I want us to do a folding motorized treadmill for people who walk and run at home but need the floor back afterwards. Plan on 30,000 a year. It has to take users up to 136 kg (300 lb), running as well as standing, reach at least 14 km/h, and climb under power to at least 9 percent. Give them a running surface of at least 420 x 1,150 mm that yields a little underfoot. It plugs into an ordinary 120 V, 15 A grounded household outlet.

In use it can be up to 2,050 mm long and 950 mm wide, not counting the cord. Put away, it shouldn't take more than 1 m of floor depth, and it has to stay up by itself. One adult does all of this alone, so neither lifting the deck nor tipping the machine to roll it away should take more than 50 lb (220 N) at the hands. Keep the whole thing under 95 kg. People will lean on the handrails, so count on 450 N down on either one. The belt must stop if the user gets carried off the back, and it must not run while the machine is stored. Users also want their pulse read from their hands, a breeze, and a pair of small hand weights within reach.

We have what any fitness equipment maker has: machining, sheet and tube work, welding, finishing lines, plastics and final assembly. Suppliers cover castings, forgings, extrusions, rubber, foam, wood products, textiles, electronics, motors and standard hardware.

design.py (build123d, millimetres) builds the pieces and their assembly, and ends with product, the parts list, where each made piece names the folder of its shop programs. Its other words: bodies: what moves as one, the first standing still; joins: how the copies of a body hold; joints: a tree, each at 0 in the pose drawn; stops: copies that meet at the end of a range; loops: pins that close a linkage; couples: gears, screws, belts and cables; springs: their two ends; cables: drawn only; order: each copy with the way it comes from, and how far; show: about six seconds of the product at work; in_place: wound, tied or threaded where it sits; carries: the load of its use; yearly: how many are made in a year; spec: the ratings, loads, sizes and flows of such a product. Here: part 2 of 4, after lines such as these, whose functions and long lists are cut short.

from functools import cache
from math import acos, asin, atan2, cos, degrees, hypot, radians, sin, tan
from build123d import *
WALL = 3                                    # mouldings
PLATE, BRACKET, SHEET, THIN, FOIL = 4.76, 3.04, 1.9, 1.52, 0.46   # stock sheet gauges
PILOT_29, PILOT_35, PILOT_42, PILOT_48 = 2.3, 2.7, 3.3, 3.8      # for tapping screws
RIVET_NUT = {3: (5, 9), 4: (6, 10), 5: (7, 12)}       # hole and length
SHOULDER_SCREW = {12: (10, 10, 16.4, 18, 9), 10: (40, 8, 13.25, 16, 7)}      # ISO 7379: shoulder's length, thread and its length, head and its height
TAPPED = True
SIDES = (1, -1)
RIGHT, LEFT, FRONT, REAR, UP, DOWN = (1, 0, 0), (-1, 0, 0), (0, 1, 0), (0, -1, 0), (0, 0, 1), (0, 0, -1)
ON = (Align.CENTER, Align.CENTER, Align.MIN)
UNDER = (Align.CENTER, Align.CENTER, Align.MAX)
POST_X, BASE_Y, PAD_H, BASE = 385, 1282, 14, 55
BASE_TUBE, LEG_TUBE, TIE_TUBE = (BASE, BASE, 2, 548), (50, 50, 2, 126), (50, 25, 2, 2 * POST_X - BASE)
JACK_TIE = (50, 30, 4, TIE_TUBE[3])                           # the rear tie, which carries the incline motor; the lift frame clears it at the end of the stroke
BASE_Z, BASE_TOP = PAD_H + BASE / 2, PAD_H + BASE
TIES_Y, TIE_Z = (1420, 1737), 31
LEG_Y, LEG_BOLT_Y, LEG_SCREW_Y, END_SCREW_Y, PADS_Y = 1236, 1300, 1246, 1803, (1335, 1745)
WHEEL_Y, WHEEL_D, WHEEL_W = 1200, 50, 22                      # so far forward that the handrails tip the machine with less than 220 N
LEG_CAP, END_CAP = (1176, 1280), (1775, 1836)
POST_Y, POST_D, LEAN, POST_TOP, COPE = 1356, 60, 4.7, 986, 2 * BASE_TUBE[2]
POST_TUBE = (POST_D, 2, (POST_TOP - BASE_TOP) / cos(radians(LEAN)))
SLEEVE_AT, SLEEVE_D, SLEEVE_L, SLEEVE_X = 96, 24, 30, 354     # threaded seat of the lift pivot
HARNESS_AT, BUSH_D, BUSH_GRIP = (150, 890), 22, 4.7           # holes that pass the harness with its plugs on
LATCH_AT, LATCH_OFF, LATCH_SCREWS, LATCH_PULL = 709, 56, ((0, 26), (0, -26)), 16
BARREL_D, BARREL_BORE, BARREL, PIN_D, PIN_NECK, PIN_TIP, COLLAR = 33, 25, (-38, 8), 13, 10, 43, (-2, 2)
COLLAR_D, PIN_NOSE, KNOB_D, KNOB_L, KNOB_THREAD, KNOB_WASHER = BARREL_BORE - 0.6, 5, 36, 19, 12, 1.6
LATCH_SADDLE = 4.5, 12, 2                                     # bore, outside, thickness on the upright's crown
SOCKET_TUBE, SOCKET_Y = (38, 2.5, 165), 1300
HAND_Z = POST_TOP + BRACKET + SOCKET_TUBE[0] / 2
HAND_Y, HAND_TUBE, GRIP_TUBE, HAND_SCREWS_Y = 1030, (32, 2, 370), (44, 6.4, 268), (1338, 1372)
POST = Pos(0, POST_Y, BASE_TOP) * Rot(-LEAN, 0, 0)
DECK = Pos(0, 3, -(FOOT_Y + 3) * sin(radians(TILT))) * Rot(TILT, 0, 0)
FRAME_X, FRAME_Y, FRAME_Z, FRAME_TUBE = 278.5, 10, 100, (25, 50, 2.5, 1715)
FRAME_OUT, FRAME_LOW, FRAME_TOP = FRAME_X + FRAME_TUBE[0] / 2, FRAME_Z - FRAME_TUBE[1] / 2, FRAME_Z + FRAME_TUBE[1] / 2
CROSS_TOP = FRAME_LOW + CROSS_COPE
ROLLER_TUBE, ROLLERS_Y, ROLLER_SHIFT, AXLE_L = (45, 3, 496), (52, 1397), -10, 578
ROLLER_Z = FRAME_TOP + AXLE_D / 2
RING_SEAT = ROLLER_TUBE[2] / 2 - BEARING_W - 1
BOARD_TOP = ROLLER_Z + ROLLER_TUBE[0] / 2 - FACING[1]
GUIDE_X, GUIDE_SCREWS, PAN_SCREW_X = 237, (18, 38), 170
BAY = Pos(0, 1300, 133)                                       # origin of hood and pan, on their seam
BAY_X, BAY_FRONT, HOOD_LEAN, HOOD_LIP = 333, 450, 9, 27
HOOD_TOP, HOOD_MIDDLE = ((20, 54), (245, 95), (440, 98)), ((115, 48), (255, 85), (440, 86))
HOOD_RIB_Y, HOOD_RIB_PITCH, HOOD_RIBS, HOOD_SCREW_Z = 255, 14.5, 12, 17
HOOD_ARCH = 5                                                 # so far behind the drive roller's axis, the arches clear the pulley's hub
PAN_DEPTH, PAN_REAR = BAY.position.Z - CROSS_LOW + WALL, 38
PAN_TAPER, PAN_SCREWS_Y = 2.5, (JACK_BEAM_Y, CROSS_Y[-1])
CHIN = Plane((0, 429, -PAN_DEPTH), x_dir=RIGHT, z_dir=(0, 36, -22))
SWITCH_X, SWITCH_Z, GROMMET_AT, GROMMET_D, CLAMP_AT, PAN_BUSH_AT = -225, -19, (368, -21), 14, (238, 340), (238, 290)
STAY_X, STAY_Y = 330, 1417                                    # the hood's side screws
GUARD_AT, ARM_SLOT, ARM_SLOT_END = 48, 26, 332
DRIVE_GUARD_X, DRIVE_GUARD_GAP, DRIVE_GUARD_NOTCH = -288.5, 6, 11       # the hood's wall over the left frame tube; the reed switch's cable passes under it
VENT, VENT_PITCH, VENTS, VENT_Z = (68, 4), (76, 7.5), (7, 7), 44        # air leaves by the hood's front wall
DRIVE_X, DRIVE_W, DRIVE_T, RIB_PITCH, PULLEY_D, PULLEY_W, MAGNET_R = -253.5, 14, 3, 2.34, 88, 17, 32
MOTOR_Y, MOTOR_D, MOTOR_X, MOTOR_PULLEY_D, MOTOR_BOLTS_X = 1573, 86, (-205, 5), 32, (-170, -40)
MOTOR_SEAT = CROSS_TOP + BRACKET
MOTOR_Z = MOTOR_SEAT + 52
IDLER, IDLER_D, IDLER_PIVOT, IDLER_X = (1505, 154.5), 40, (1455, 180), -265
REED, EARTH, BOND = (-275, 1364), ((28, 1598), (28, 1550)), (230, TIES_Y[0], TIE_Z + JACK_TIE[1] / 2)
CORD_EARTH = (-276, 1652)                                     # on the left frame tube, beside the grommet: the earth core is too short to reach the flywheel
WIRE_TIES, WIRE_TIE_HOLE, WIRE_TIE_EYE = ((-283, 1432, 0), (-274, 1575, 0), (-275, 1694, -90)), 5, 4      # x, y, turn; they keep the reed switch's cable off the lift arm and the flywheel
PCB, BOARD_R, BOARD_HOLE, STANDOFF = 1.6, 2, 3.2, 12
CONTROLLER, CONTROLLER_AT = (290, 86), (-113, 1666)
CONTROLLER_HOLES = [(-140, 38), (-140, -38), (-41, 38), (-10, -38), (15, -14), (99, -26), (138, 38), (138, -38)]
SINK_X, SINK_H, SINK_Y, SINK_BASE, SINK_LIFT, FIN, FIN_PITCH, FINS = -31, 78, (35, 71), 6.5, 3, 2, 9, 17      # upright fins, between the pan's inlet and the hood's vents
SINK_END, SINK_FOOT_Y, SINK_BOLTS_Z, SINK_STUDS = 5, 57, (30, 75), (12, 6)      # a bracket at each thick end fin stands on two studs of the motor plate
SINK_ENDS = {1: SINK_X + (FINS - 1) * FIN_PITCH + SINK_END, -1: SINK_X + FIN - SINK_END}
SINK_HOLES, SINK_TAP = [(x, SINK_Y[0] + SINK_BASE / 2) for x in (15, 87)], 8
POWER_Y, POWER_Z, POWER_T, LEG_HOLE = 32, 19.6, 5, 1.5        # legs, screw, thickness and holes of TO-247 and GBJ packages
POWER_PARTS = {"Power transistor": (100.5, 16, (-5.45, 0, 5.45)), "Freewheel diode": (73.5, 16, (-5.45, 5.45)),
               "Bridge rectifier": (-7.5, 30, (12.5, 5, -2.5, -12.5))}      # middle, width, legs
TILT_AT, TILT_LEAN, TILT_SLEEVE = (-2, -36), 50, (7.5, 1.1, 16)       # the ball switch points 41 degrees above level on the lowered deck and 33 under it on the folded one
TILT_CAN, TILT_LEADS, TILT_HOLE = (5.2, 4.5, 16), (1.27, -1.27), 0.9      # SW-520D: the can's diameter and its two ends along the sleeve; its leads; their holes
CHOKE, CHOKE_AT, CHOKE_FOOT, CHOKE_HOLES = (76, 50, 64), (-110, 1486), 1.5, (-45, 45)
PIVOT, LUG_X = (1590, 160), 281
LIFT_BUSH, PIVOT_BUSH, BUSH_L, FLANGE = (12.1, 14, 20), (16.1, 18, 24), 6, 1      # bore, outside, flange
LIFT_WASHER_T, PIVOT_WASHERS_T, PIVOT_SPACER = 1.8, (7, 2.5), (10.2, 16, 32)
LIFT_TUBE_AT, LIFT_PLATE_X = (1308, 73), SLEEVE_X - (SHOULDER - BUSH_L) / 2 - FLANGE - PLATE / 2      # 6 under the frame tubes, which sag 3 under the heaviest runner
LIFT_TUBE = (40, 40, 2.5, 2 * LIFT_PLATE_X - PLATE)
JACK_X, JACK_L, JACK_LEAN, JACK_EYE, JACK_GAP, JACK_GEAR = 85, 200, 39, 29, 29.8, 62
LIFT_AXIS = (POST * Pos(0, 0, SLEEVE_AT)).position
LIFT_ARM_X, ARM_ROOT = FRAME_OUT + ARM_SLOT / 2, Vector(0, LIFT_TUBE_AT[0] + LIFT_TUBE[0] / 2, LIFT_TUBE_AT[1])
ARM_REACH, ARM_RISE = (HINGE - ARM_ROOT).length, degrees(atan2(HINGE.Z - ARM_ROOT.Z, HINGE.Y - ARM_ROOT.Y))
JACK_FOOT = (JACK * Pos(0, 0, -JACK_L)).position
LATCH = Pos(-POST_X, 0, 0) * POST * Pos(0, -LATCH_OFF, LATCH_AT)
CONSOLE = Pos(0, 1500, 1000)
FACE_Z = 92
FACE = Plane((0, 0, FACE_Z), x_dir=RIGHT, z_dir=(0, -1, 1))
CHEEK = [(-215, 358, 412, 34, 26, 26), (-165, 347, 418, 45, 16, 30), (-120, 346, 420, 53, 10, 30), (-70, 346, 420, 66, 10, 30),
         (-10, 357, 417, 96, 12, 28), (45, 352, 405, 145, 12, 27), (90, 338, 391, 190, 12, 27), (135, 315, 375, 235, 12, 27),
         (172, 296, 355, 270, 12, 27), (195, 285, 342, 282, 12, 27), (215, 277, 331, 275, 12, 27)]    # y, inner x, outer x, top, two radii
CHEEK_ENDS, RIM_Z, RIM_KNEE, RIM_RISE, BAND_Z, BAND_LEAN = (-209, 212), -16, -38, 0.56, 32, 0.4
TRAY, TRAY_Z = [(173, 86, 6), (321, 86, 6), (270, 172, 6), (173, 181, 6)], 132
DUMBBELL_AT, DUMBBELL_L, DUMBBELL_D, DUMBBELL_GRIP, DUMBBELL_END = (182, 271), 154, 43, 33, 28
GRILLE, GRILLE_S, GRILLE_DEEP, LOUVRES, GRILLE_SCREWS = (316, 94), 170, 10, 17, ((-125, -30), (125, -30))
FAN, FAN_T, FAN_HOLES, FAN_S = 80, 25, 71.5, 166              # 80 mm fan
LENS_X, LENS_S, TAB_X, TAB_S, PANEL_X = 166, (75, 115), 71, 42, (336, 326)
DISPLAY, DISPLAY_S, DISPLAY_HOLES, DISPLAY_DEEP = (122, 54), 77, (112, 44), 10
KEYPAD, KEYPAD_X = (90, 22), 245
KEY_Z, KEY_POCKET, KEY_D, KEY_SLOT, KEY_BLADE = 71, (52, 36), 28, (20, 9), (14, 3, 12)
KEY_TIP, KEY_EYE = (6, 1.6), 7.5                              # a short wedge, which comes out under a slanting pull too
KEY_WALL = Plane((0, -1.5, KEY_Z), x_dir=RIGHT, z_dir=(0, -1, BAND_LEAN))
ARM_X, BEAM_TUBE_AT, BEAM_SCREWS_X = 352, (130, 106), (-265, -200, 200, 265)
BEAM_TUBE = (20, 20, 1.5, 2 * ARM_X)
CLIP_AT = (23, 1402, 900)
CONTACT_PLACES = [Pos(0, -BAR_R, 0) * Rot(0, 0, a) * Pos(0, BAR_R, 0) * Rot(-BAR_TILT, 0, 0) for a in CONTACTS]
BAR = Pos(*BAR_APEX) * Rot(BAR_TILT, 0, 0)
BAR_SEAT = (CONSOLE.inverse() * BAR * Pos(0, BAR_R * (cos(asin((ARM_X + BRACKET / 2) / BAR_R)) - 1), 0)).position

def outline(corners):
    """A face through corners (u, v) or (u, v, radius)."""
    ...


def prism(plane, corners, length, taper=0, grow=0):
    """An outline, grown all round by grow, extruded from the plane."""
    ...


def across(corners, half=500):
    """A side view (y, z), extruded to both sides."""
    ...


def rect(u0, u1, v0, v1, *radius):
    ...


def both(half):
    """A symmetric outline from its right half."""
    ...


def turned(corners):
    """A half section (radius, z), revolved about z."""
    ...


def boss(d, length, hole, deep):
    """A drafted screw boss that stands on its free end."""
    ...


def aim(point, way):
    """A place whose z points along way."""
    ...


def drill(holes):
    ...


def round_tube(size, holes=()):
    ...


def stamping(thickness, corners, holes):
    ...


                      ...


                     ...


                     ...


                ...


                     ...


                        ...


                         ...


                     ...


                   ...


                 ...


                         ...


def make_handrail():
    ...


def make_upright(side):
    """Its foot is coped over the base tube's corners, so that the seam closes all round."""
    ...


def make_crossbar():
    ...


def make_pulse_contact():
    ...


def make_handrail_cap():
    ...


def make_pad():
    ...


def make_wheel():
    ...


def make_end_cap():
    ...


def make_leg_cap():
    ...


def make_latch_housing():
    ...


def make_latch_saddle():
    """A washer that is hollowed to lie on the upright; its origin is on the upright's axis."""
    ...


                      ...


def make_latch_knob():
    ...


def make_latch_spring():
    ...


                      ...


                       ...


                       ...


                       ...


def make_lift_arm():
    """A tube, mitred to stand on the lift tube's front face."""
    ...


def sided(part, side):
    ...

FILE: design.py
# ---- Hood and belly pan

def hood_side(crown, rear, front, inset):
    """A side view with a drafted rear wall, an arched top and a leaning front wall."""
    lean = tan(radians(HOOD_LEAN))
    with BuildSketch() as view:
        arc = Edge.make_three_point_arc(*crown)
        with Locations(arc.arc_center):
            Circle(arc.radius - inset)
        nose = front - inset / cos(radians(HOOD_LEAN))
        Polygon((rear + inset - 2, -20), (nose + 20 * lean, -20), (nose - 120 * lean, 120), (rear + inset + 12, 120), align=None, mode=Mode.INTERSECT)
    return view.sketch

@cache
def hood_body(inset):
    """Two shoulders and the lower, ribbed middle between them."""
    with BuildPart() as shoulder:
        with BuildSketch(Plane.XY.offset(-20)):
            with BuildLine():
                inner = ThreePointArc((236 + inset, -10), (229 + inset, 250), (199 + inset, 470))
                Polyline(inner @ 1, (BAY_X + 0.7 - inset, 470), (BAY_X + 0.7 - inset, -10), inner @ 0)
            make_face()
        extrude(amount=130)
        draft(shoulder.faces().sort_by(Axis.Z)[1:-1], Plane.XY.offset(-20), 2)
        with BuildSketch(Plane.YZ):
            add(hood_side(HOOD_TOP, 9, BAY_FRONT, inset))
        extrude(amount=400, mode=Mode.INTERSECT)
        fillet([e for e in shoulder.edges() if e.center().Z > -19], 12 - inset)
    with BuildPart() as part:
        with BuildSketch(Plane.YZ) as middle:
            add(hood_side(HOOD_MIDDLE, 108, BAY_FRONT, inset))
            fillet(middle.vertices().filter_by(lambda v: v.Y > 0), 14 - inset)
            if not inset:
                arc = Edge.make_three_point_arc(*HOOD_MIDDLE)
                for y in [HOOD_RIB_Y + k * HOOD_RIB_PITCH for k in range(HOOD_RIBS)]:
                    with Locations((y, arc.arc_center.Y + (arc.radius ** 2 - (y - arc.arc_center.X) ** 2) ** 0.5 - 0.8)):
                        Circle(2.2)
        extrude(amount=280, both=True)
        add([shoulder.part, mirror(shoulder.part, Plane.YZ, mode=Mode.PRIVATE)])
    return part.part


@cache
def hood_parting():
    """All that lies under the hood's lower edges, with the arches over the roller's ends."""
    with BuildPart() as part:
        add(across([(-60, -60), (520, -60), (520, 0), (52, 0), (46, HOOD_LIP), (-60, HOOD_LIP)]))
        add(prism(Plane.XY.offset(-30), rect(-300, 300, 0, 160), 30 + HOOD_LIP, 2))
        with Locations(aim((0, ROLLERS_Y[1] - BAY.position.Y - HOOD_ARCH, 14), RIGHT)):
            Cylinder(20, 520)
    return part.part


HOOD_WAY = Vector(0, cos(radians(HOOD_LEAN)), sin(radians(HOOD_LEAN)))
HOOD_SCREWS = [Vector(s * FRAME_X, BAY_FRONT - HOOD_SCREW_Z * tan(radians(HOOD_LEAN)), HOOD_SCREW_Z) for s in SIDES]
STAY_SCREWS = {s: Vector(s * (BAY_X - HOOD_SCREW_Z * tan(radians(2))), STAY_Y - BAY.position.Y, HOOD_SCREW_Z) for s in SIDES}
HOOD_HOLES = [*[(p + Vector(FRONT), REAR, 5.5, WALL + 2) for p in HOOD_SCREWS], *[(p + Vector(s, 0, 0), (-s, 0, 0), 5.5, WALL + 2) for s, p in STAY_SCREWS.items()]]


def hood_vents(reach=30):
    with BuildPart() as part:
        with BuildSketch(Plane.XZ.offset(16 - BAY_FRONT)):
            with Locations((0, VENT_Z)), GridLocations(*VENT_PITCH, *VENTS):
                Rectangle(*VENT)
        extrude(amount=-reach)
    return part.part


def hood_guard():
    """A finger guard inside the right shoulder that meets the pan's."""
    low = FRAME_TOP + 1.5 - BAY.position.Z
    with BuildPart() as part:
        add(prism(Plane.XZ.offset(-GUARD_AT - 3), [(239, low), (BAY_X - 5, low), (BAY_X - 4, 1), (BAY_X, 1), (BAY_X, 70), (237, 70)], 6))
        add(across(both([(0.7, low), (1.45, 70)])).moved(Pos(0, GUARD_AT, 0)), mode=Mode.INTERSECT)
        add(hood_body(WALL / 2), mode=Mode.INTERSECT)
    return part.part


def drive_guard():
    """A wall that shuts the left lift arm's slot off from pulley and motor belt. It is notched over the axle, the idler's nut and the pivot."""
    _, y0, z0 = BAY.position
    low, end = FRAME_TOP + DRIVE_GUARD_GAP - z0, ARM_SLOT_END + 4
    section = both([(0.6, low), (1.5, 100)])
    with BuildPart() as part:
        add(across(section).moved(Pos(0, end, 0)))
        add(prism(Plane.XZ, [(DRIVE_GUARD_X, 1), (-BAY_X, 1), (-BAY_X, 100), (DRIVE_GUARD_X, 100)], -BAY_FRONT), mode=Mode.INTERSECT)
        add(prism(Plane.XZ.offset(-GUARD_AT), section, GUARD_AT - end - 3).moved(Pos(DRIVE_GUARD_X, 0, 0)))
        add([across(arch(y - y0, z - z0, DRIVE_GUARD_NOTCH)) for y, z in ((ROLLERS_Y[1], ROLLER_Z), IDLER_PIVOT, PIVOT)], mode=Mode.SUBTRACT)
        add(hood_body(WALL / 2), mode=Mode.INTERSECT)
    return part.part


def make_hood():
    with BuildPart() as part:
        add(hood_body(0))
        add(hood_body(WALL), mode=Mode.SUBTRACT)
        add(hood_parting(), mode=Mode.SUBTRACT)
        add([drive_guard(), *[sided(hood_guard(), s) for s in SIDES]])
        add(hood_vents(), mode=Mode.SUBTRACT)
        drill(HOOD_HOLES)
    return part.part


def pan_body(inset):
    with BuildPart() as part:
        for z, half, front in ((inset - PAN_DEPTH, BAY_X - PAN_TAPER, BAY_FRONT + 0.8), (0, BAY_X, BAY_FRONT + 2)):
            with BuildSketch(Plane.XY.offset(z)):
                add(outline(rect(inset - half, half - inset, -30, front - inset)))
        loft()
        fillet([e for e in part.edges() if e.center().Z < -1 and e.center().Y > 0], 10 - inset)
        split(bisect_by=CHIN.offset(-inset), keep=Keep.BOTTOM)
    return part.part


def pan_mouth():
    """The open rear end of the pan."""
    return across([(-60, 10), (PAN_REAR - 4, 10), (PAN_REAR + 8, -90), (-60, -90)])


INLET_Y = BAY_FRONT + 1.9
SWITCH_PORT = rect(-14, 14, -7, 7)
SWITCH = Plane((SWITCH_X, INLET_Y, SWITCH_Z), x_dir=RIGHT, z_dir=FRONT)
CORD_WALL = Plane((-BAY_X - PAN_TAPER * GROMMET_AT[1] / PAN_DEPTH, *GROMMET_AT), x_dir=FRONT, z_dir=(PAN_DEPTH, 0, PAN_TAPER))      # the cord leaves sideways, clear of the nose
CORD_HOLE = (CORD_WALL.origin + Vector(LEFT), RIGHT, GROMMET_D, WALL + 2)

def pan_guard():
    """A finger guard across the pan's rear end, notched for the belt's return run, the frame tubes and the lift arms."""
    floor, frame, belt = 1 - PAN_DEPTH, FRAME_LOW - 1 - BAY.position.Z, BOARD_TOP - ROLLER_TUBE[0] - 6 - BAY.position.Z
    top, slot = FRAME_TOP - BAY.position.Z, (LIFT_ARM_X - ARM_SLOT / 2, LIFT_ARM_X + ARM_SLOT / 2)
    half = [(BAY_X, floor - 2), (BAY_X, top), (slot[1] + 1, top), (slot[1], floor), (slot[0], floor), (slot[0] - 1, frame),
            (264.5, frame), (263.5, top), (238.5, top), (237.5, belt)]
    with BuildPart() as part:
        add(prism(Plane.XZ.offset(-GUARD_AT - 3), both(half), 6))
        add(across(both([(1.5, floor), (0.9, top)])).moved(Pos(0, GUARD_AT, 0)), mode=Mode.INTERSECT)
        add(pan_body(1), mode=Mode.INTERSECT)
    return part.part


def arm_guard():
    """Ribs that shut the right lift arm's slot off from the bay."""
    floor, frame, inner = 1 - PAN_DEPTH, FRAME_LOW - 1 - BAY.position.Z, LIFT_ARM_X - ARM_SLOT / 2 - 2.5
    with BuildPart() as part:
        add(across(both([(1.2, floor), (0.6, 0)])).moved(Pos(0, ARM_SLOT_END + 4, 0)))
        add(prism(Plane.XZ, [(inner, floor), (BAY_X, floor), (BAY_X, 0), (inner + 5.5, 0), (inner + 4.5, frame), (inner, frame)], -BAY_FRONT), mode=Mode.INTERSECT)
        add(prism(Plane.XZ.offset(-GUARD_AT), both([(1.1, floor), (0.8, frame)]), GUARD_AT - ARM_SLOT_END - 6).moved(Pos(inner, 0, 0)))
        add(pan_body(1), mode=Mode.INTERSECT)
    return part.part


def make_belly_pan():
    with BuildPart() as part:
        add(pan_body(0))
        add(pan_body(WALL), mode=Mode.SUBTRACT)
        add(pan_mouth(), mode=Mode.SUBTRACT)
        add([pan_guard(), *[sided(arm_guard(), s) for s in SIDES]])
        with BuildSketch(Plane.XY.offset(-PAN_DEPTH)):        # slots for the lift arms and the jack, vents, screws and cables
            with Locations(*[(s * LIFT_ARM_X, ARM_SLOT_END / 2) for s in SIDES]):
                RectangleRounded(ARM_SLOT, ARM_SLOT_END, 4)
            with Locations((JACK_X, 265)):
                RectangleRounded(JACK_EYE + 5, 236, 4)
            with Locations((-150, 280)), GridLocations(12, 0, 17, 1):
                SlotOverall(120, 5, rotation=90)
            with Locations(*[(s * PAN_SCREW_X, y - BAY.position.Y) for s in SIDES for y in PAN_SCREWS_Y]):
                Circle(2.5)
            with Locations(CLAMP_AT):
                Rectangle(6, 6)
            with Locations(PAN_BUSH_AT):
                Circle(BUSH_D / 2)
        extrude(amount=10, mode=Mode.SUBTRACT)
        with BuildSketch(Plane.XY.offset(-PAN_DEPTH)):        # cool air enters under the heat sink
            with Locations((CONTROLLER_AT[0] + SINK_X + FIN / 2 + FIN_PITCH * (FINS - 1) / 2, 438)), GridLocations(FIN_PITCH, 0, FINS - 1, 1):
                Rectangle(5, 16)
        extrude(amount=35, taper=1, mode=Mode.SUBTRACT)
        add(prism(SWITCH.offset(1), SWITCH_PORT, -5), mode=Mode.SUBTRACT)
        drill([CORD_HOLE])
    return part.part

# ---- Console

def cheek(inset):
    """The right side of the console: it grips the handrail and sweeps up and inward."""
    with BuildPart() as part:
        for k, (y, inner, outer, top, r_in, r_out) in enumerate(CHEEK):
            a, b = CHEEK[max(k - 1, 0)], CHEEK[min(k + 1, len(CHEEK) - 1)]
            d_in, d_out, d_top = (inset * hypot(1, (b[i] - a[i]) / (b[0] - a[0])) for i in (1, 2, 3))
            flare = (top + 30) * tan(radians(1.5))
            with BuildSketch(Plane.XZ.offset(-y)):
                add(outline([(inner + d_in - flare, -30), (outer - d_out + flare, -30),
                             (outer - d_out, top - d_top, r_out - inset), (inner + d_in, top - d_top, r_in - inset)]))
        loft()
        rear, front = CHEEK_ENDS[0] + inset, CHEEK_ENDS[1] - inset
        add(across([(rear - 1, -40), (front + 2, -40), (front - 5, 300), (rear + 9, 300)]), mode=Mode.INTERSECT)
    return part.part


def desk(inset):
    """The middle of the console: a sloping face with a crowned top edge and a hollow band behind the crossbar."""
    drop = inset * 2 ** 0.5
    with BuildPart() as part:
        with BuildSketch(Plane.XY.offset(-25)):
            with BuildLine():
                front = ThreePointArc((322, 206), (0, 228), (-322, 206))
                Polyline(front @ 0, (365, 83), (383, 0), (378, -135), (-378, -135), (-383, 0), (-365, 83), front @ 1)
            make_face()
            if inset:
                offset(amount=-inset, kind=Kind.INTERSECTION)
        extrude(amount=330)
        draft(part.faces().sort_by(Axis.Z)[1:-1], Plane.XY.offset(-25), 1)
        add(across([(-150, -40), (240, -40), (240, FACE_Z + 240 - drop), (-45, FACE_Z - 45 - drop, 150 + inset), (-150, 36 - inset)]), mode=Mode.INTERSECT)
        with BuildSketch(Plane((0, 192, 292 - inset), x_dir=RIGHT, z_dir=(0, -1, 0.27))):
            with Locations((0, -2650 + inset)):
                Circle(2650 - inset)
        extrude(amount=600, both=True, mode=Mode.INTERSECT)
        with BuildSketch(Plane.XY.offset(-40)) as bay:
            with Locations((0, -130 * BAND_LEAN)):
                add(outline(both([(0, 4, 2500), (300, -9, 80), (368, -85), (368, -300)])))
            if inset:
                offset(amount=inset * hypot(1, BAND_LEAN), kind=Kind.INTERSECTION)
        extrude(amount=200, dir=(0, BAND_LEAN, 1), mode=Mode.SUBTRACT)
    return part.part


def key_pocket(inset):
    half, high = KEY_POCKET[0] / 2 + inset, KEY_POCKET[1] / 2 + inset
    with BuildPart() as part:
        add(prism(Plane.XZ.offset(-15), rect(-half, half, KEY_Z - high, KEY_Z + high + 4 * inset), 300, -1))
        split(bisect_by=KEY_WALL.offset(-inset))
    return part.part


@cache
def console_body(inset):
    side, (y, z), r = cheek(inset), DUMBBELL_AT, DUMBBELL_D / 2 + inset
    with BuildPart() as cradle:
        add(across([(y - r, z + 40), (y - r, z - r, r - 0.01), (y + r - 0.7, z - r, r - 1), (y + r + 1.3, z + 40)]))
        add(prism(Plane.XY.offset(z - 30), rect(-DUMBBELL_L - 2 - inset, DUMBBELL_L + 2 + inset, y - 40, y + 40), 80, -2), mode=Mode.INTERSECT)
    with BuildPart() as recess:
        for n, half, top in ((-GRILLE_DEEP - inset, GRILLE[0] / 2 + 1, 213 + inset * 0.4), (5, GRILLE[0] / 2 + 2, 229.5 + inset * 1.5)):
            with BuildSketch(FACE.offset(n)):
                add(outline(rect(-half - inset, half + inset, 122 - inset, top)))
        loft()
    tray = prism(Plane.XY.offset(TRAY_Z - inset), TRAY, 180, -1.2, inset)
    with BuildPart() as part:
        add([desk(inset), side, mirror(side, Plane.YZ, mode=Mode.PRIVATE)])
        add([tray, mirror(tray, Plane.YZ, mode=Mode.PRIVATE), cradle.part, recess.part], mode=Mode.SUBTRACT)
        add(key_pocket(inset), mode=Mode.SUBTRACT)
    return part.part


def rim(y):
    return RIM_Z + RIM_RISE * (y - RIM_KNEE)


def arch(u, v, r):
    """A notch, round about (u, v) and open downward."""
    return [(u - r - 2, v - 50), (u + r + 2, v - 50), (u + r, v + r, r - 0.5), (u - r, v + r, r - 0.5)]


@cache
def console_parting():
    """All that lies under the console's lower edges, with the notches for handrails and crossbar."""
    with BuildPart() as part:
        add(across([(-280, -80), (300, -80), (300, rim(300)), (RIM_KNEE, RIM_Z), (-280, RIM_Z)]))
        add(prism(Plane.XY.offset(-40), both([(330, -280), (330, -112), (356, -66), (356, 70)]), 40 + BAND_Z, 3))
        for s in SIDES:
            add(prism(Plane.XZ.offset(280), arch(s * POST_X, HAND_Z - CONSOLE.position.Z, GRIP_TUBE[0] / 2 + 0.2), -78))
            add(prism(Plane.YZ.offset(s * 343 - 10), arch(BAR_SEAT.Y + 1.5, BAR_SEAT.Z + 1, 21.5), 20))
    return part.part


def window(x, width, s0, s1, n=0):
    """An opening that is cut straight down through the face, which lies at n."""
    y0, y1 = (FACE.from_local_coords((0, s, n)).Y for s in (s0, s1))
    z = FACE.from_local_coords((0, 0, n))
    return Pos(x, 0, z.Z - z.Y) * across([(y0, y0 - 5), (y1, y1 - 5), (y1, y1 + 1), (y0, y0 + 1)], width / 2)


KEY_PORT = rect(-KEY_SLOT[0] / 2, KEY_SLOT[0] / 2, KEY_Z - 5.3, KEY_Z + 4.2)
SPRUE_NOTCH = (0, 36, FACE_Z + 40), DOWN, 6, 12      # in the edge of the display window


def make_console(drilled=True):
    beam_top, socket_top = BEAM_TUBE_AT[1] + BEAM_TUBE[1] / 2, HAND_Z + SOCKET_TUBE[0] / 2 - CONSOLE.position.Z
    with BuildPart() as part:
        add(console_body(0))
        add(console_body(WALL), mode=Mode.SUBTRACT)
        add(console_parting(), mode=Mode.SUBTRACT)
        with Locations(*[(x, BEAM_TUBE_AT[0], beam_top) for x in BEAM_SCREWS_X]):
            add(boss(9, TRAY_Z - beam_top - 0.2, PILOT_42, 13.5))
        with Locations(*[(s * POST_X, HAND_SCREWS_Y[0] - CONSOLE.position.Y, socket_top) for s in SIDES]):
            add(boss(9, 17, PILOT_42, 15))
        add([window(0, FAN + 4, FAN_S - 41, FAN_S + 44, -GRILLE_DEEP), window(0, DISPLAY[0] + 4, DISPLAY_S - 28, DISPLAY_S + 31),
             *[window(s * KEYPAD_X, KEYPAD[0] + 4, sum(LENS_S) / 2 - 12, sum(LENS_S) / 2 + 15) for s in SIDES],
             *[window(x, 3.3, GRILLE_S + s - 2, GRILLE_S + s + 5, -GRILLE_DEEP) for x, s in GRILLE_SCREWS],
             prism(Plane.XZ.offset(6), KEY_PORT, -11)], mode=Mode.SUBTRACT)
        if drilled:
            drill([SPRUE_NOTCH])
    return part.part


BASE_PLAN = both([(0, -15), (270, -25), (349, -25), (349, 52), (398, 52), (398, 60), (387, 92), (370, 138), (340, 192), (310, 198), (160, 214), (0, 220)])


def console_base_body(inset):
    """All that lies above the console base's underside, less the wells of its screws."""
    lift, knee = inset * hypot(1, RIM_RISE), RIM_KNEE + (BAND_Z - RIM_Z) / RIM_RISE
    with BuildPart() as part:
        add(across([(-80, BAND_Z + inset), (knee - inset / 4, BAND_Z + inset), (280, rim(280) + lift), (280, 220), (-80, 220)], 460))
        with Locations(*[(x, BEAM_TUBE_AT[0], BEAM_TUBE_AT[1] - BEAM_TUBE[1] / 2 - WALL + inset) for x in BEAM_SCREWS_X]):
            Cone(6 + inset, 5 + inset, 30, align=UNDER, mode=Mode.SUBTRACT)
    return part.part


def make_console_base():
    with BuildPart() as part:
        add(prism(Plane.XY, BASE_PLAN, 200))
        add(console_base_body(0), mode=Mode.INTERSECT)
        add(console_base_body(WALL), mode=Mode.SUBTRACT)
        with BuildSketch():
            with Locations((0, 178)), GridLocations(12, 0, 17, 1):       # air for the fan
                SlotOverall(50, 5, rotation=90)
            with Locations(*[(x, BEAM_TUBE_AT[0]) for x in BEAM_SCREWS_X]):
                Circle(2.25)
        extrude(amount=200, mode=Mode.SUBTRACT)
    return part.part


FAN_SCREWS = [(s * FAN_HOLES / 2, FAN_S - GRILLE_S + t * FAN_HOLES / 2) for s in SIDES for t in SIDES]
DISPLAY_SCREWS = [(s * DISPLAY_HOLES[0] / 2, t * DISPLAY_HOLES[1] / 2) for s in SIDES for t in SIDES]


def make_grille():
    (width, length), pitch = GRILLE, GRILLE[1] / LOUVRES
    with BuildPart() as part:
        with BuildSketch(Plane.XY.offset(-4)):
            Rectangle(width, length)
            with Locations((0, FAN_S - GRILLE_S)):
                Circle(FAN / 2, mode=Mode.SUBTRACT)
        extrude(amount=2)
        with BuildSketch(Plane.XY.offset(-2)):
            with GridLocations(0, pitch, 1, LOUVRES):
                Rectangle(width, 2.6)
        extrude(amount=2)
        with Locations(*[(*p, -GRILLE_DEEP) for p in GRILLE_SCREWS], *[(x, -s, -GRILLE_DEEP) for x, s in GRILLE_SCREWS]):
            add(boss(7, GRILLE_DEEP - 3, PILOT_29, 6.95))
        with Locations(*[(*p, -12) for p in FAN_SCREWS]):
            add(boss(7, 9, PILOT_35, 8))
    return part.part


def make_lens():
    with BuildPart() as part:
        add(prism(Plane.XY, both([(TAB_X, TAB_S, 2), (TAB_X, LENS_S[0], 2), (LENS_X, LENS_S[0], 1), (LENS_X, LENS_S[1], 1)]), WALL))
        with Locations(*[(x, DISPLAY_S + s, -DISPLAY_DEEP) for x, s in DISPLAY_SCREWS]):
            add(boss(6, DISPLAY_DEEP + 1, 2.5, 9))
    return part.part


def make_key_panel():
    return prism(Plane.XY, [(LENS_X + 0.5, LENS_S[0], 1), (PANEL_X[0], LENS_S[0], 2), (PANEL_X[1], LENS_S[1], 2), (LENS_X + 0.5, LENS_S[1], 1)], WALL)


def make_dumbbell():
    r, grip, half = DUMBBELL_D / 2, DUMBBELL_GRIP / 2, DUMBBELL_L / 2
    end = [(0, half), (r - 8, half - 0.4), (r, half - 1.5, 5), (r, half - DUMBBELL_END + 2, 4), (grip, half - DUMBBELL_END, 1)]
    return turned([*end, *[(u, -v, *rest) for u, v, *rest in reversed(end)]])


def key_blade(play=0):
    with BuildPart() as part:
        for z, (width, thickness) in ((0, KEY_BLADE[:2]), (-KEY_BLADE[2] - play, KEY_TIP)):
            with BuildSketch(Plane.XY.offset(z)):
                Rectangle(width + play, thickness + play)
        loft()
    return part.part


def make_key():
    """The safety key: a round head with a finger tab, on a blade that points along -z."""
    with BuildPart() as part:
        add(turned([(0, -0.15), (KEY_D / 2, 0.25), (KEY_D / 2 - 0.3, 3.6, 2), (0, 4.1)]))
        add([key_blade(), prism(Plane.XZ.offset(-KEY_BLADE[1] / 2), both([(11, 2), (9, 13, 8)]), KEY_BLADE[1])])
        drill([((0, -2, KEY_EYE), FRONT, 4, 4)])
    return part.part


CLIP, CLIP_T, CLIP_EYE = (23, 42), 2.5, (-17.2, 3)
CLIP_PAD, CLIP_GROOVE = (-14.5, -7.5, 5.2), (9, 4, 0.55)      # from, to, top; place, radius, depth
CLIP_RIVETS, CLIP_GRIP = [(s * 3.5, -10.8) for s in SIDES], 3
LEAF_W, LEAF_R, LEAF_FREE = 14, 2, 6                          # bent 6 degrees further than it sits, its tooth presses with 9 N
LEAF_RUNS = [(9, 0), (11, -5), (4.5, -40), (6.5, 35)]         # length and slope of foot, tongue, tooth and flared tip


def make_key_clip():
    """A plate with a hollow pad for the spring tongue, and a groove into which its tooth presses the cloth."""
    (start, end, top), (y, r, depth) = CLIP_PAD, CLIP_GROOVE
    with BuildPart() as part:
        add(stamping(CLIP_T, rect(-CLIP[0] / 2, CLIP[0] / 2, -CLIP[1] / 2, CLIP[1] / 2, 2), [(0, *CLIP_EYE)]))
        add(prism(Plane.XY, rect(-LEAF_W / 2 - 1, LEAF_W / 2 + 1, start, end), top))
        add(prism(Plane.XY, rect(1 - LEAF_W / 2, LEAF_W / 2 - 1, CLIP_RIVETS[0][1] - 2.2, CLIP_RIVETS[0][1] + 2.2, 2), top + FOIL - CLIP_GRIP), mode=Mode.SUBTRACT)
        with Locations(aim((0, y, CLIP_T - depth + r), RIGHT)):
            Cylinder(r, CLIP[0], mode=Mode.SUBTRACT)
        drill([((*p, 0), UP, 2.1, top) for p in CLIP_RIVETS])
    return part.part


def make_clip_tongue():
    """A leaf spring; its foot lies on z = 0."""
    corners = [Vector(CLIP_PAD[0], FOIL / 2)]
    for length, slope in LEAF_RUNS:
        corners.append(corners[-1] + Vector(length, 0).rotate(Axis.Z, slope))
    with BuildPart() as part:
        with BuildSketch(Plane.YZ):
            with BuildLine():
                FilletPolyline(*corners, radius=LEAF_R + FOIL / 2)
            trace(line_width=FOIL)
        extrude(amount=LEAF_W / 2, both=True)
        drill([((*p, 0), UP, 2.1, FOIL) for p in CLIP_RIVETS])
    return part.part


def circuit_board(size, holes, leads=()):
    return stamping(PCB, rect(-size[0] / 2, size[0] / 2, -size[1] / 2, size[1] / 2, BOARD_R), [*[(*p, BOARD_HOLE) for p in holes], *leads])


SINK_SECTION = [(SINK_ENDS[1], SINK_Y[1]), (SINK_ENDS[1], SINK_Y[0]), (SINK_ENDS[-1], SINK_Y[0]), (SINK_ENDS[-1], SINK_Y[1]),
                *[(SINK_X + k * FIN_PITCH + x, y) for k in range(FINS)
                  for x, y in ((0, SINK_Y[0] + SINK_BASE), (0, SINK_Y[1]), (FIN, SINK_Y[1]), (FIN, SINK_Y[0] + SINK_BASE))][2:-2]][::-1]
SINK_THREADS = [*[((x, y, 0), UP, 3, SINK_TAP, TAPPED) for x, y in SINK_HOLES],
                *[((x, SINK_Y[0], POWER_Z - SINK_LIFT), FRONT, 3, SINK_BASE, TAPPED) for x, *_ in POWER_PARTS.values()],
                *[((x, SINK_FOOT_Y, BRACKET + z - STANDOFF - PCB - SINK_LIFT), (-s, 0, 0), 3, SINK_END, TAPPED) for s, x in SINK_ENDS.items() for z in SINK_BOLTS_Z]]


def make_heat_sink():
    with BuildPart() as part:
        add(prism(Plane.XY, SINK_SECTION, SINK_H))
        drill([*SINK_THREADS, *[((x, y, 0), UP, d, SINK_TAP + more) for x, y in SINK_HOLES for d, more in ((3, 1), (2.5, 2))]])
    return part.part


def make_controller():
    power = [(x + leg, POWER_Y, LEG_HOLE) for x, _, legs in POWER_PARTS.values() for leg in legs]
    return circuit_board(CONTROLLER, CONTROLLER_HOLES + SINK_HOLES, power + [(TILT_AT[0] + x, TILT_AT[1], TILT_HOLE) for x in TILT_LEADS])


def make_tilt_sleeve():
    """A tube whose mitred foot is glued on the controller; it holds the tilt switch at its slant."""
    d, wall, length = TILT_SLEEVE
    with BuildPart() as part:
        add(round_tube((d, wall, length + d)).moved(Pos(0, -d, 0)))
        split(bisect_by=Plane.XZ.rotated((TILT_LEAN, 0, 0)), keep=Keep.BOTTOM)
    return part.part


def make_console_board(): return circuit_board(DISPLAY, DISPLAY_SCREWS)


# ---- Bought parts

def make_screw(d, length, head, high):
    return turned([(0, -length), (d / 2, -length), (d / 2, 0), (head / 2, 0), (head / 2, high, min(high / 3, 1)), (0, high)])


def make_tapping(d, length):
    return turned([(0, -length), (d / 10, -length), (d / 2, 0.8 * d - length), (d / 2, 0), (0.95 * d, 0), (0.95 * d, 0.48 * d), (0.62 * d, 0.83 * d), (0, 0.83 * d)])


def make_countersunk(d, length):
    return turned([(0, -length), (d / 2, -length), (d / 2, -0.62 * d), (1.12 * d, 0), (0, 0)])


def make_shoulder_screw(d):
    length, thread, reach, head, high = SHOULDER_SCREW[d]
    return turned([(0, -length - reach), (thread / 2, -length - reach), (thread / 2, -length), (d / 2, -length), (d / 2, 0), (head / 2, 0), (head / 2, high, 1), (0, high)])


HEXAGON = {4: (7, 2.8, 3.2, 5), 8: (13, 5.3, 6.8, 9.2), 10: (16, 6.4, 8.4, 11.4)}      # across flats, head, nut, nut with insert


def make_bolt(d, length):
    with BuildPart() as part:
        with BuildSketch():
            RegularPolygon(HEXAGON[d][0] / 2, 6, major_radius=False)
        extrude(amount=HEXAGON[d][1])
        Cylinder(d / 2, length, align=UNDER)
    return part.part


def make_nut(d):
    flats, _, high, whole = HEXAGON[d]
    with BuildPart() as part:
        with BuildSketch():
            RegularPolygon(flats / 2, 6, major_radius=False)
        extrude(amount=high)
        Cylinder(flats * 0.45, whole, align=ON)
        Hole(d / 2)
    return part.part


def make_weld_nut():
    with BuildPart() as part:
        with BuildSketch():
            RegularPolygon(8.5, 6, major_radius=False)
        extrude(amount=8)
        Hole(5)
    return part.part

def make_flanged_bush(bore, outside, flange):
    """Its shank runs up from the face that bears on the work."""
    return turned([(bore / 2, -FLANGE), (flange / 2, -FLANGE), (flange / 2, 0), (outside / 2 + 0.02, 0), (outside / 2 + 0.02, BUSH_L - FLANGE), (bore / 2, BUSH_L - FLANGE)])


def make_ring(bore, outside, width): return turned(rect(bore / 2, outside / 2, 0, width))
def make_rod(d, length): return turned(rect(0, d / 2, 0, length))
def make_retainer(): return turned([(8.46, 2.1), (11.5, 0), (12.1, 0), (14, 0.8), (14, 1.2), (12, 0.4), (11.6, 0.4), (8.46, 2.6)])
def make_rivet(): return turned([(0, 1.2), (1.75, 0.6, 0.5), (1.75, 0), (1, 0), (1, -CLIP_GRIP), (1.75, -CLIP_GRIP), (1.75, -CLIP_GRIP - 0.6, 0.5), (0, -CLIP_GRIP - 1.2)])
def make_rivet_nut(d): return turned(rect(d / 2, RIVET_NUT[d][0] / 2, -RIVET_NUT[d][1], 0))      # without the bulge that setting raises


def make_belt(wheels, thickness, width):
    """An endless belt round wheels (y, z, radius), anticlockwise; a negative radius presses on its back."""
    def loop(grow):
        rims = [(Vector(y, z), r + grow - (thickness if r < 0 else 0)) for y, z, r in wheels]
        runs = []
        for (a, ra), (b, rb) in zip(rims, rims[1:] + rims[:1]):
            out = (b - a).normalized().rotate(Axis.Z, -degrees(acos((ra - rb) / (b - a).length)))
            runs.append((a + out * ra, b + out * rb))
        with BuildSketch() as face:
            with BuildLine():
                for (start, end), (following, _) in zip(runs, runs[1:] + runs[:1]):
                    Line(start, end)
                    TangentArc(end, following, tangent=end - start)
            make_face()
        return face.sketch
    with BuildPart() as part:
        with BuildSketch(Plane.YZ):
            add(loop(thickness))
            add(loop(0), mode=Mode.SUBTRACT)
        extrude(amount=width / 2, both=True)
    return part.part


def make_motor():
    start, end = MOTOR_X
    with BuildPart() as part:
        with Locations(aim((start, 0, 0), RIGHT)):
            add(turned([(8.55, 0), (MOTOR_D / 2, 0, 4), (MOTOR_D / 2, end - start, 4), (0, end - start), (0, 150), (8.55, 150)]))
        add(prism(Plane.XY.offset(MOTOR_SEAT - MOTOR_Z), rect(start + 20, end - 20, -30, 30), 22))
        drill([((x, 0, MOTOR_SEAT - MOTOR_Z), UP, 8, 16) for x in MOTOR_BOLTS_X])
    return part.part


def make_rotor():
    """The motor's shaft with its ribbed pulley and its flywheel, whose vanes cool the motor and stir the bay."""
    r, end = MOTOR_PULLEY_D / 2, MOTOR_X[0] - DRIVE_X
    with BuildPart() as part:
        add(turned([(0, -9), (r, -9), (r, 12), (55, 12, 2), (55, 32, 2), (8.5, 32), (8.5, end + 149.9), (0, end + 149.9)]))
        with Locations((0, 0, 32)), PolarLocations(38, 8):
            Box(28, 3, 14, align=ON)
    return part.part


def make_choke():
    with BuildPart() as part:
        add(stamping(CHOKE_FOOT, rect(-52, 52, -15, 15, 3), [(x, 0, 4.5) for x in CHOKE_HOLES]))
        Box(CHOKE[0], 30, CHOKE[2], align=ON)
        with Locations((0, 0, CHOKE[2] / 2)):
            Box(50, CHOKE[1], 38)
    return part.part


def make_idler_stud():
    reach = DRIVE_X - IDLER_X
    return turned([(0, -15), (4, -15), (4, 0), (8, 0), (8, reach - 8.6), (6, reach - 8.6), (6, reach + 8.6), (8, reach + 8.6), (8, reach + 10), (0, reach + 10)])


def jack_eye():
    with BuildPart() as part:
        with BuildSketch(Plane.YZ):
            Circle(12)
            with Locations((0, -20)):
                Rectangle(20, 40)
            Circle(5.1, mode=Mode.SUBTRACT)
        extrude(amount=JACK_EYE / 2, both=True)
    return part.part


def make_jack():
    """The incline motor: eye, worm gearbox, motor and outer tube."""
    with BuildPart() as part:
        add(jack_eye())
        with Locations((0, 0, -JACK_GEAR)):
            Box(50, 44, 44)
            Cylinder(14, JACK_L - JACK_GEAR - 40, align=UNDER)
        with Locations(aim((25, 0, -JACK_GEAR), RIGHT)):
            Cylinder(27, 100, align=ON)
        drill([((0, 0, -45), DOWN, 20.2, JACK_L)])
    return part.part


def make_jack_rod():
    with BuildPart() as part:
        add(jack_eye(), rotation=(180, 0, 0))
        with Locations((0, 0, 30)):
            Cylinder(10, JACK_L - 75, align=ON)
    return part.part

def make_snap_in(port, flange, depth, slot=None):
    """A panel part that snaps into a port in a wall; its flange lies on z = 0."""
    with BuildPart() as part:
        add(prism(Plane.XY, port, -depth))
        add(prism(Plane.XY, port, flange, grow=1.5))
        add(prism(Plane.XY.offset(-WALL - 0.5), port, -4, 7, 0.5))
        if slot:
            with Locations((0, 0, flange)):
                add(slot, mode=Mode.SUBTRACT)
    return part.part


def make_cable_clamp():
    with BuildPart() as part:
        add(make_snap_in(rect(-3, 3, -3, 3), 1.5, 7))
        with Locations(aim((0, -2.5, 9), FRONT)):
            add(make_ring(13.5, 16, 5))
    return part.part


def make_wire_tie():
    """Its barbed peg snaps into the frame tube's wall; its flange lies on z = 0."""
    r, grip = WIRE_TIE_HOLE / 2, FRAME_TUBE[2] + 0.2
    with BuildPart() as part:
        add(turned([(0, -grip - 4), (r - 1.2, -grip - 4), (r + 0.4, -grip), (r, -grip), (r, 0), (r + 1.5, 0), (r + 1.5, 2), (0, 2)]))
        with Locations(aim((0, -1.25, WIRE_TIE_EYE), FRONT)):
            add(make_ring(2.6, 5, 2.5))
    return part.part


def make_bush(hole, grip):
    """A split cable grommet; its flange lies on z = 0."""
    r = hole / 2
    return turned([(r - 4, -grip - 1.5), (r + 0.2, -grip - 1.5), (r + 0.7, -grip), (r, -grip), (r, 0), (r + 2, 0), (r + 2, 1.5), (r - 4, 1.5)])


def make_lug():
    with BuildPart() as part:
        add(stamping(0.8, rect(-4, 4, -4, 16, 3.5), [(0, 0, 4.3)]))
        with Locations(aim((0, 8, 2.6), FRONT)):
            Cylinder(2.5, 8, align=ON)
    return part.part


def make_reed_switch():
    return stamping(12, rect(-6, 10, -12, 12, 1), [(0, 0, 3.6)])


def make_fan():
    with BuildPart() as part:
        add(stamping(FAN_T, rect(-FAN / 2, FAN / 2, -FAN / 2, FAN / 2, 4), [(0, 0, FAN - 4), *[(x, y + GRILLE_S - FAN_S, 4.3) for x, y in FAN_SCREWS]]))
        Cylinder(16, FAN_T - 2, align=ON)
        with PolarLocations(26, 7):
            with Locations((0, 0, FAN_T / 2)):
                Box(25, 18, 1.2, rotation=(35, 0, 0))
    return part.part


def make_power_part(x, width, legs):
    """A semiconductor that stands on its legs, its back against the heat sink."""
    with BuildPart() as part:
        add(prism(Plane.XZ.offset(-SINK_Y[0]), rect(x - width / 2, x + width / 2, 4, 25), POWER_T))
        with Locations(*[(x + leg, POWER_Y, 0) for leg in legs]):
            Box(2.4, 0.6, 4, align=ON)
            Box(1, 0.6, 3, align=UNDER)
        drill([((x, SINK_Y[0], POWER_Z), REAR, 3.4, POWER_T)])
    return part.part


def make_tilt_switch():
    """A can that leans to the front, on leads that are bent down through the board. Its balls close it while the leads' end is the lower."""
    d, start, end = TILT_CAN
    with BuildPart() as part:
        with Locations(Rot(-TILT_LEAN, 0, 0)):
            add(turned(rect(0, d / 2, start, end)))
        with Locations(*[(x, 0, 0) for x in TILT_LEADS]):
            add(across([(-0.25, -3), (0.25, -3), (0.25, -0.15), *[tuple(Vector(u, start + 1).rotate(Axis.Z, -TILT_LEAN))[:2] for u in (0.25, -0.25)], (-0.25, 0.1)], 0.25))
    return part.part


def make_plug():
    """NEMA 5-15P: two blades 12.7 apart and an earth pin."""
    with BuildPart() as part:
        add(prism(Plane.XY, [(-14, -13, 4), (14, -13, 4), (0, 27, 8)], -36))
        with Locations((6.35, -6, 0), (-6.35, -6, 0)):
            Box(1.5, 6.35, 16, align=ON)
        with Locations((0, 5.9, 0)):
            Cylinder(2.4, 21, align=ON)
    return part.part


def make_slab(size, thickness): return prism(Plane.XY, rect(-size[0] / 2, size[0] / 2, -size[1] / 2, size[1] / 2), thickness)


# ---- Places

def edgewise(x, y, z, thickness=PLATE):
    """A stamping that stands in a side view, its middle at x."""
    return Plane((x - thickness / 2, y, z), x_dir=FRONT, z_dir=RIGHT).location


def crosswise(y, z, length):
    """A tube that lies across the machine."""
    return Pos(-length / 2, y, z) * Rot(0, 0, -90)


def facing(side):
    return Rot(0, 0, 90 - 90 * side)


ON_FACE = CONSOLE * FACE.location
ON_DISPLAY = ON_FACE * Pos(0, DISPLAY_S, -DISPLAY_DEEP) * Rot(0, 180, 0)
ON_CONTROLLER = DECK * Pos(*CONTROLLER_AT, CROSS_TOP + STANDOFF)
ON_COPPER = ON_CONTROLLER * Pos(0, 0, PCB)
SINK_FEET = [DECK * Pos(CONTROLLER_AT[0] + x, CONTROLLER_AT[1] + SINK_FOOT_Y, MOTOR_SEAT) * facing(-s) for s, x in SINK_ENDS.items()]
EARTH_POINTS = [DECK * Pos(*CORD_EARTH, FRAME_TOP), *[DECK * Pos(*p, MOTOR_SEAT) for p in EARTH], Pos(*BOND)]
TIE_PLACES = [DECK * Pos(x, y, FRAME_TOP) * Rot(0, 0, turn) for x, y, turn in WIRE_TIES]
CLAMP = DECK * BAY * Pos(*CLAMP_AT, WALL - PAN_DEPTH)
CORD = DECK * BAY * CORD_WALL.location
PLUG = Plane((-445, 1812, 13), x_dir=LEFT, z_dir=FRONT).location
KEY = CONSOLE * KEY_WALL.location
ON_CLIP = Pos(*CLIP_AT) * Rot(90, 0, 0)
POST_HEAD = (POST * Pos(0, 0, POST_TUBE[2])).position
POST_BUSHES = [Pos(POST_X, 0, 0) * POST * aim((0, POST_D / 2, z), FRONT) for z in HARNESS_AT]
PAN_BUSH = DECK * BAY * aim((*PAN_BUSH_AT, -PAN_DEPTH), DOWN)
SPACER_X = LUG_X + PLATE + PIVOT_SPACER[2]
ROLLER_ENDS = [aim((x + s * RING_SEAT, y, ROLLER_Z), (s, 0, 0)) for x, y in zip((0, ROLLER_SHIFT), ROLLERS_Y) for s in SIDES]
CLIP_Y = BAY.position.Y + BAY_FRONT - WALL / HOOD_WAY.Y + (BAY.position.Z - FRAME_TOP) * tan(radians(HOOD_LEAN))

if __name__ == "__main__":
    base_tube, leg, frame_tube, cross_tube = make_base_tube(), make_leg(), make_frame_tube(), make_cross_tube()
    screw_42, nut_8, shoulder_screw = make_tapping(4.2, 13), make_nut(8), make_shoulder_screw(12)
    key_panel, screw_m4 = make_key_panel(), make_screw(4, 12, 8, 3.1)
    assembly = Compound(children=[
        *[Pos(s * POST_X, BASE_Y, BASE_Z) * base_tube for s in SIDES],  # Base tube
        crosswise(TIES_Y[0], TIE_Z, JACK_TIE[3]) * make_jack_tie(),  # Jack tie-1
        crosswise(TIES_Y[1], TIE_Z, TIE_TUBE[3]) * make_base_tie(),  # Base tie-1
        Pos(POST_X, 0, 0) * POST * make_upright(1),  # Right upright-1
        Pos(-POST_X, 0, 0) * POST * make_upright(-1),  # Left upright-1
        *[Pos(s * SLEEVE_X, LIFT_AXIS.Y, LIFT_AXIS.Z) * Rot(0, 0, -90 * s) * make_pivot_sleeve() for s in SIDES],  # Pivot sleeve
        *[edgewise(JACK_X + s * (JACK_GAP + PLATE) / 2, JACK_FOOT.Y, JACK_FOOT.Z) * make_jack_lug() for s in SIDES],  # Jack lug
        *[Pos(s * POST_X, POST_HEAD.Y, POST_TOP + (s < 0) * BRACKET) * Rot(0, 90 - 90 * s, 0) * make_post_cap() for s in SIDES],  # Post cap
        *[Pos(s * POST_X, SOCKET_Y, HAND_Z) * make_socket() for s in SIDES],  # Socket
        *[CONSOLE * edgewise(s * (ARM_X + BRACKET / 2), 0, 0, BRACKET) * make_console_arm() for s in SIDES],  # Console arm
        CONSOLE * crosswise(*BEAM_TUBE_AT, BEAM_TUBE[3]) * make_console_beam(),  # Console beam-1
        BAR * make_crossbar(),  # Crossbar-1
        *[BAR * place * make_pulse_contact() for place in CONTACT_PLACES],  # Pulse contact
        *[Pos(s * POST_X, LEG_Y, BASE_Z) * leg for s in SIDES],  # Leg
        *[Pos(s * POST_X, LEG_BOLT_Y, BASE_TOP) * make_screw(8, 65, 14, 4.4) for s in SIDES],  # Leg bolt
        *[aim((s * POST_X, LEG_BOLT_Y, PAD_H), DOWN) * nut_8 for s in SIDES],  # Leg nut
        *[Pos(s * POST_X, LEG_CAP[1], BASE_Z) * Rot(90, 0, 0) * make_leg_cap() for s in SIDES],  # Leg cap
        *[aim((s * POST_X, LEG_SCREW_Y, BASE_Z - 28.5), DOWN) * screw_42 for s in SIDES],  # Leg cap screw
        *[aim((s * POST_X, WHEEL_Y, WHEEL_D / 2), RIGHT) * make_wheel() for s in SIDES],  # Wheel
        *[aim((s * POST_X - 27.5, WHEEL_Y, WHEEL_D / 2), RIGHT) * make_rod(8, 45) for s in SIDES],  # Wheel pin
        *[Pos(s * POST_X, END_CAP[0], BASE_Z) * Rot(-90, 0, 0) * make_end_cap() for s in SIDES],  # End cap
        *[Pos(s * POST_X, END_SCREW_Y, BASE_TOP + 3.55) * screw_42 for s in SIDES],  # End cap screw
        *[Pos(s * POST_X, y, 0) * make_pad() for y in PADS_Y for s in SIDES],  # Pad
        *[aim((s * POST_X, y, PAD_H - 6), DOWN) * make_tapping(4.8, 16) for y in PADS_Y for s in SIDES],  # Pad screw
        *[Pos(s * POST_X, HAND_Y, HAND_Z) * make_handrail() for s in SIDES],  # Handrail
        *[Pos(s * POST_X, HAND_Y, HAND_Z) * make_grip() for s in SIDES],  # Grip
        *[aim((s * POST_X, HAND_Y, HAND_Z), REAR) * make_handrail_cap() for s in SIDES],  # Handrail cap
        *[aim((s * POST_X, HAND_SCREWS_Y[0], POST_TOP + BRACKET), DOWN) * make_tapping(4.2, 50) for s in SIDES],  # Cheek screw
        *[aim((s * POST_X, HAND_SCREWS_Y[1], POST_TOP + BRACKET), DOWN) * make_screw(5, 16, 9.5, 3.7) for s in SIDES],  # Handrail screw
        *[aim((s * POST_X, HAND_SCREWS_Y[1], HAND_Z - HAND_TUBE[0] / 2), DOWN) * make_rivet_nut(5) for s in SIDES],  # Handrail nut
        LATCH * make_latch_housing(),  # Latch housing-1
        *[LATCH * aim((x, -WALL, z), REAR) * make_screw(4, 100, 8, 3.1) for x, z in LATCH_SCREWS],  # Latch bolt
        *[LATCH * Pos(x, LATCH_OFF, z) * make_latch_saddle() for x, z in LATCH_SCREWS],  # Latch saddle
        *[LATCH * aim((x, LATCH_OFF + POST_D / 2 + LATCH_SADDLE[2], z), FRONT) * make_nut(4) for x, z in LATCH_SCREWS],  # Latch nut
        LATCH * aim((0, 0, 0), RIGHT) * make_latch_pin(),  # Latch pin-1
        LATCH * aim((BARREL[0] + WALL, 0, 0), RIGHT) * make_latch_spring(),  # Latch spring-1
        LATCH * aim((BARREL[0], 0, 0), LEFT) * make_ring(8.4, 16, KNOB_WASHER),  # Knob washer-1
        LATCH * aim((BARREL[0] - KNOB_WASHER, 0, 0), LEFT) * make_latch_knob(),  # Latch knob-1
        LATCH * aim((BARREL[0] - KNOB_WASHER, 0, 0), RIGHT) * turned(rect(4, 4.5, -KNOB_THREAD, 0)),  # Knob insert-1
        CONSOLE * make_console(),  # Console-1
        CONSOLE * make_console_base(),  # Console base-1
        *[CONSOLE * aim((x, BEAM_TUBE_AT[0], BEAM_TUBE_AT[1] - BEAM_TUBE[1] / 2 - WALL), DOWN) * make_tapping(4.2, 35) for x in BEAM_SCREWS_X],  # Console screw
        ON_FACE * Pos(0, GRILLE_S, 0) * make_grille(),  # Grille-1
        *[ON_FACE * aim((x, GRILLE_S + s, -GRILLE_DEEP - WALL), DOWN) * make_tapping(2.9, 9.5) for x, s in GRILLE_SCREWS],  # Grille screw
        ON_FACE * Pos(0, FAN_S, -12 - FAN_T) * make_fan(),  # Fan-1
        *[ON_FACE * aim((x, GRILLE_S + s, -12 - FAN_T), DOWN) * make_tapping(3.5, 32) for x, s in FAN_SCREWS],  # Fan screw
        ON_FACE * make_lens(),  # Lens-1
        ON_DISPLAY * make_console_board(),  # Console board-1
        ON_DISPLAY * Pos(0, 0, -9) * make_slab((98, 40), 9),  # Display-1
        *[ON_DISPLAY * Pos(*p, PCB) * make_tapping(2.9, 9.5) for p in DISPLAY_SCREWS],  # Display screw
        *[ON_FACE * Pos(0, 0, (s < 0) * WALL) * Rot(0, 90 - 90 * s, 0) * key_panel for s in SIDES],  # Key panel
        *[ON_FACE * Pos(s * KEYPAD_X, sum(LENS_S) / 2, -PCB) * make_slab(KEYPAD, PCB) for s in SIDES],  # Keypad
        KEY * make_snap_in(rect(-KEY_SLOT[0] / 2, KEY_SLOT[0] / 2, -KEY_SLOT[1] / 2, KEY_SLOT[1] / 2), 1.5, 28, key_blade(0.3)),  # Key switch-1

        KEY * Pos(0, 0, 1.5) * make_key(),  # Key-1
        ON_CLIP * make_key_clip(),  # Key clip-1
        ON_CLIP * Pos(0, 0, CLIP_PAD[2]) * make_clip_tongue(),  # Clip tongue-1
        *[ON_CLIP * Pos(*p, CLIP_PAD[2] + FOIL) * make_rivet() for p in CLIP_RIVETS],  # Clip rivet
        *[CONSOLE * aim((s * (DUMBBELL_L / 2 + 0.5), *DUMBBELL_AT), RIGHT) * make_dumbbell() for s in SIDES],  # Dumbbell
        crosswise(*LIFT_TUBE_AT, LIFT_TUBE[3]) * make_lift_tube(),  # Lift tube-1
        *[edgewise(s * LIFT_PLATE_X, LIFT_AXIS.Y, LIFT_AXIS.Z) * make_lift_plate() for s in SIDES],  # Lift plate
        *[Pos(s * LIFT_ARM_X, ARM_ROOT.Y, ARM_ROOT.Z) * Rot(ARM_RISE, 0, 0) * make_lift_arm() for s in SIDES],  # Lift arm
        *[aim((s * (LIFT_PLATE_X + PLATE / 2), LIFT_AXIS.Y, LIFT_AXIS.Z), (-s, 0, 0)) * make_flanged_bush(*LIFT_BUSH) for s in SIDES],  # Lift bush
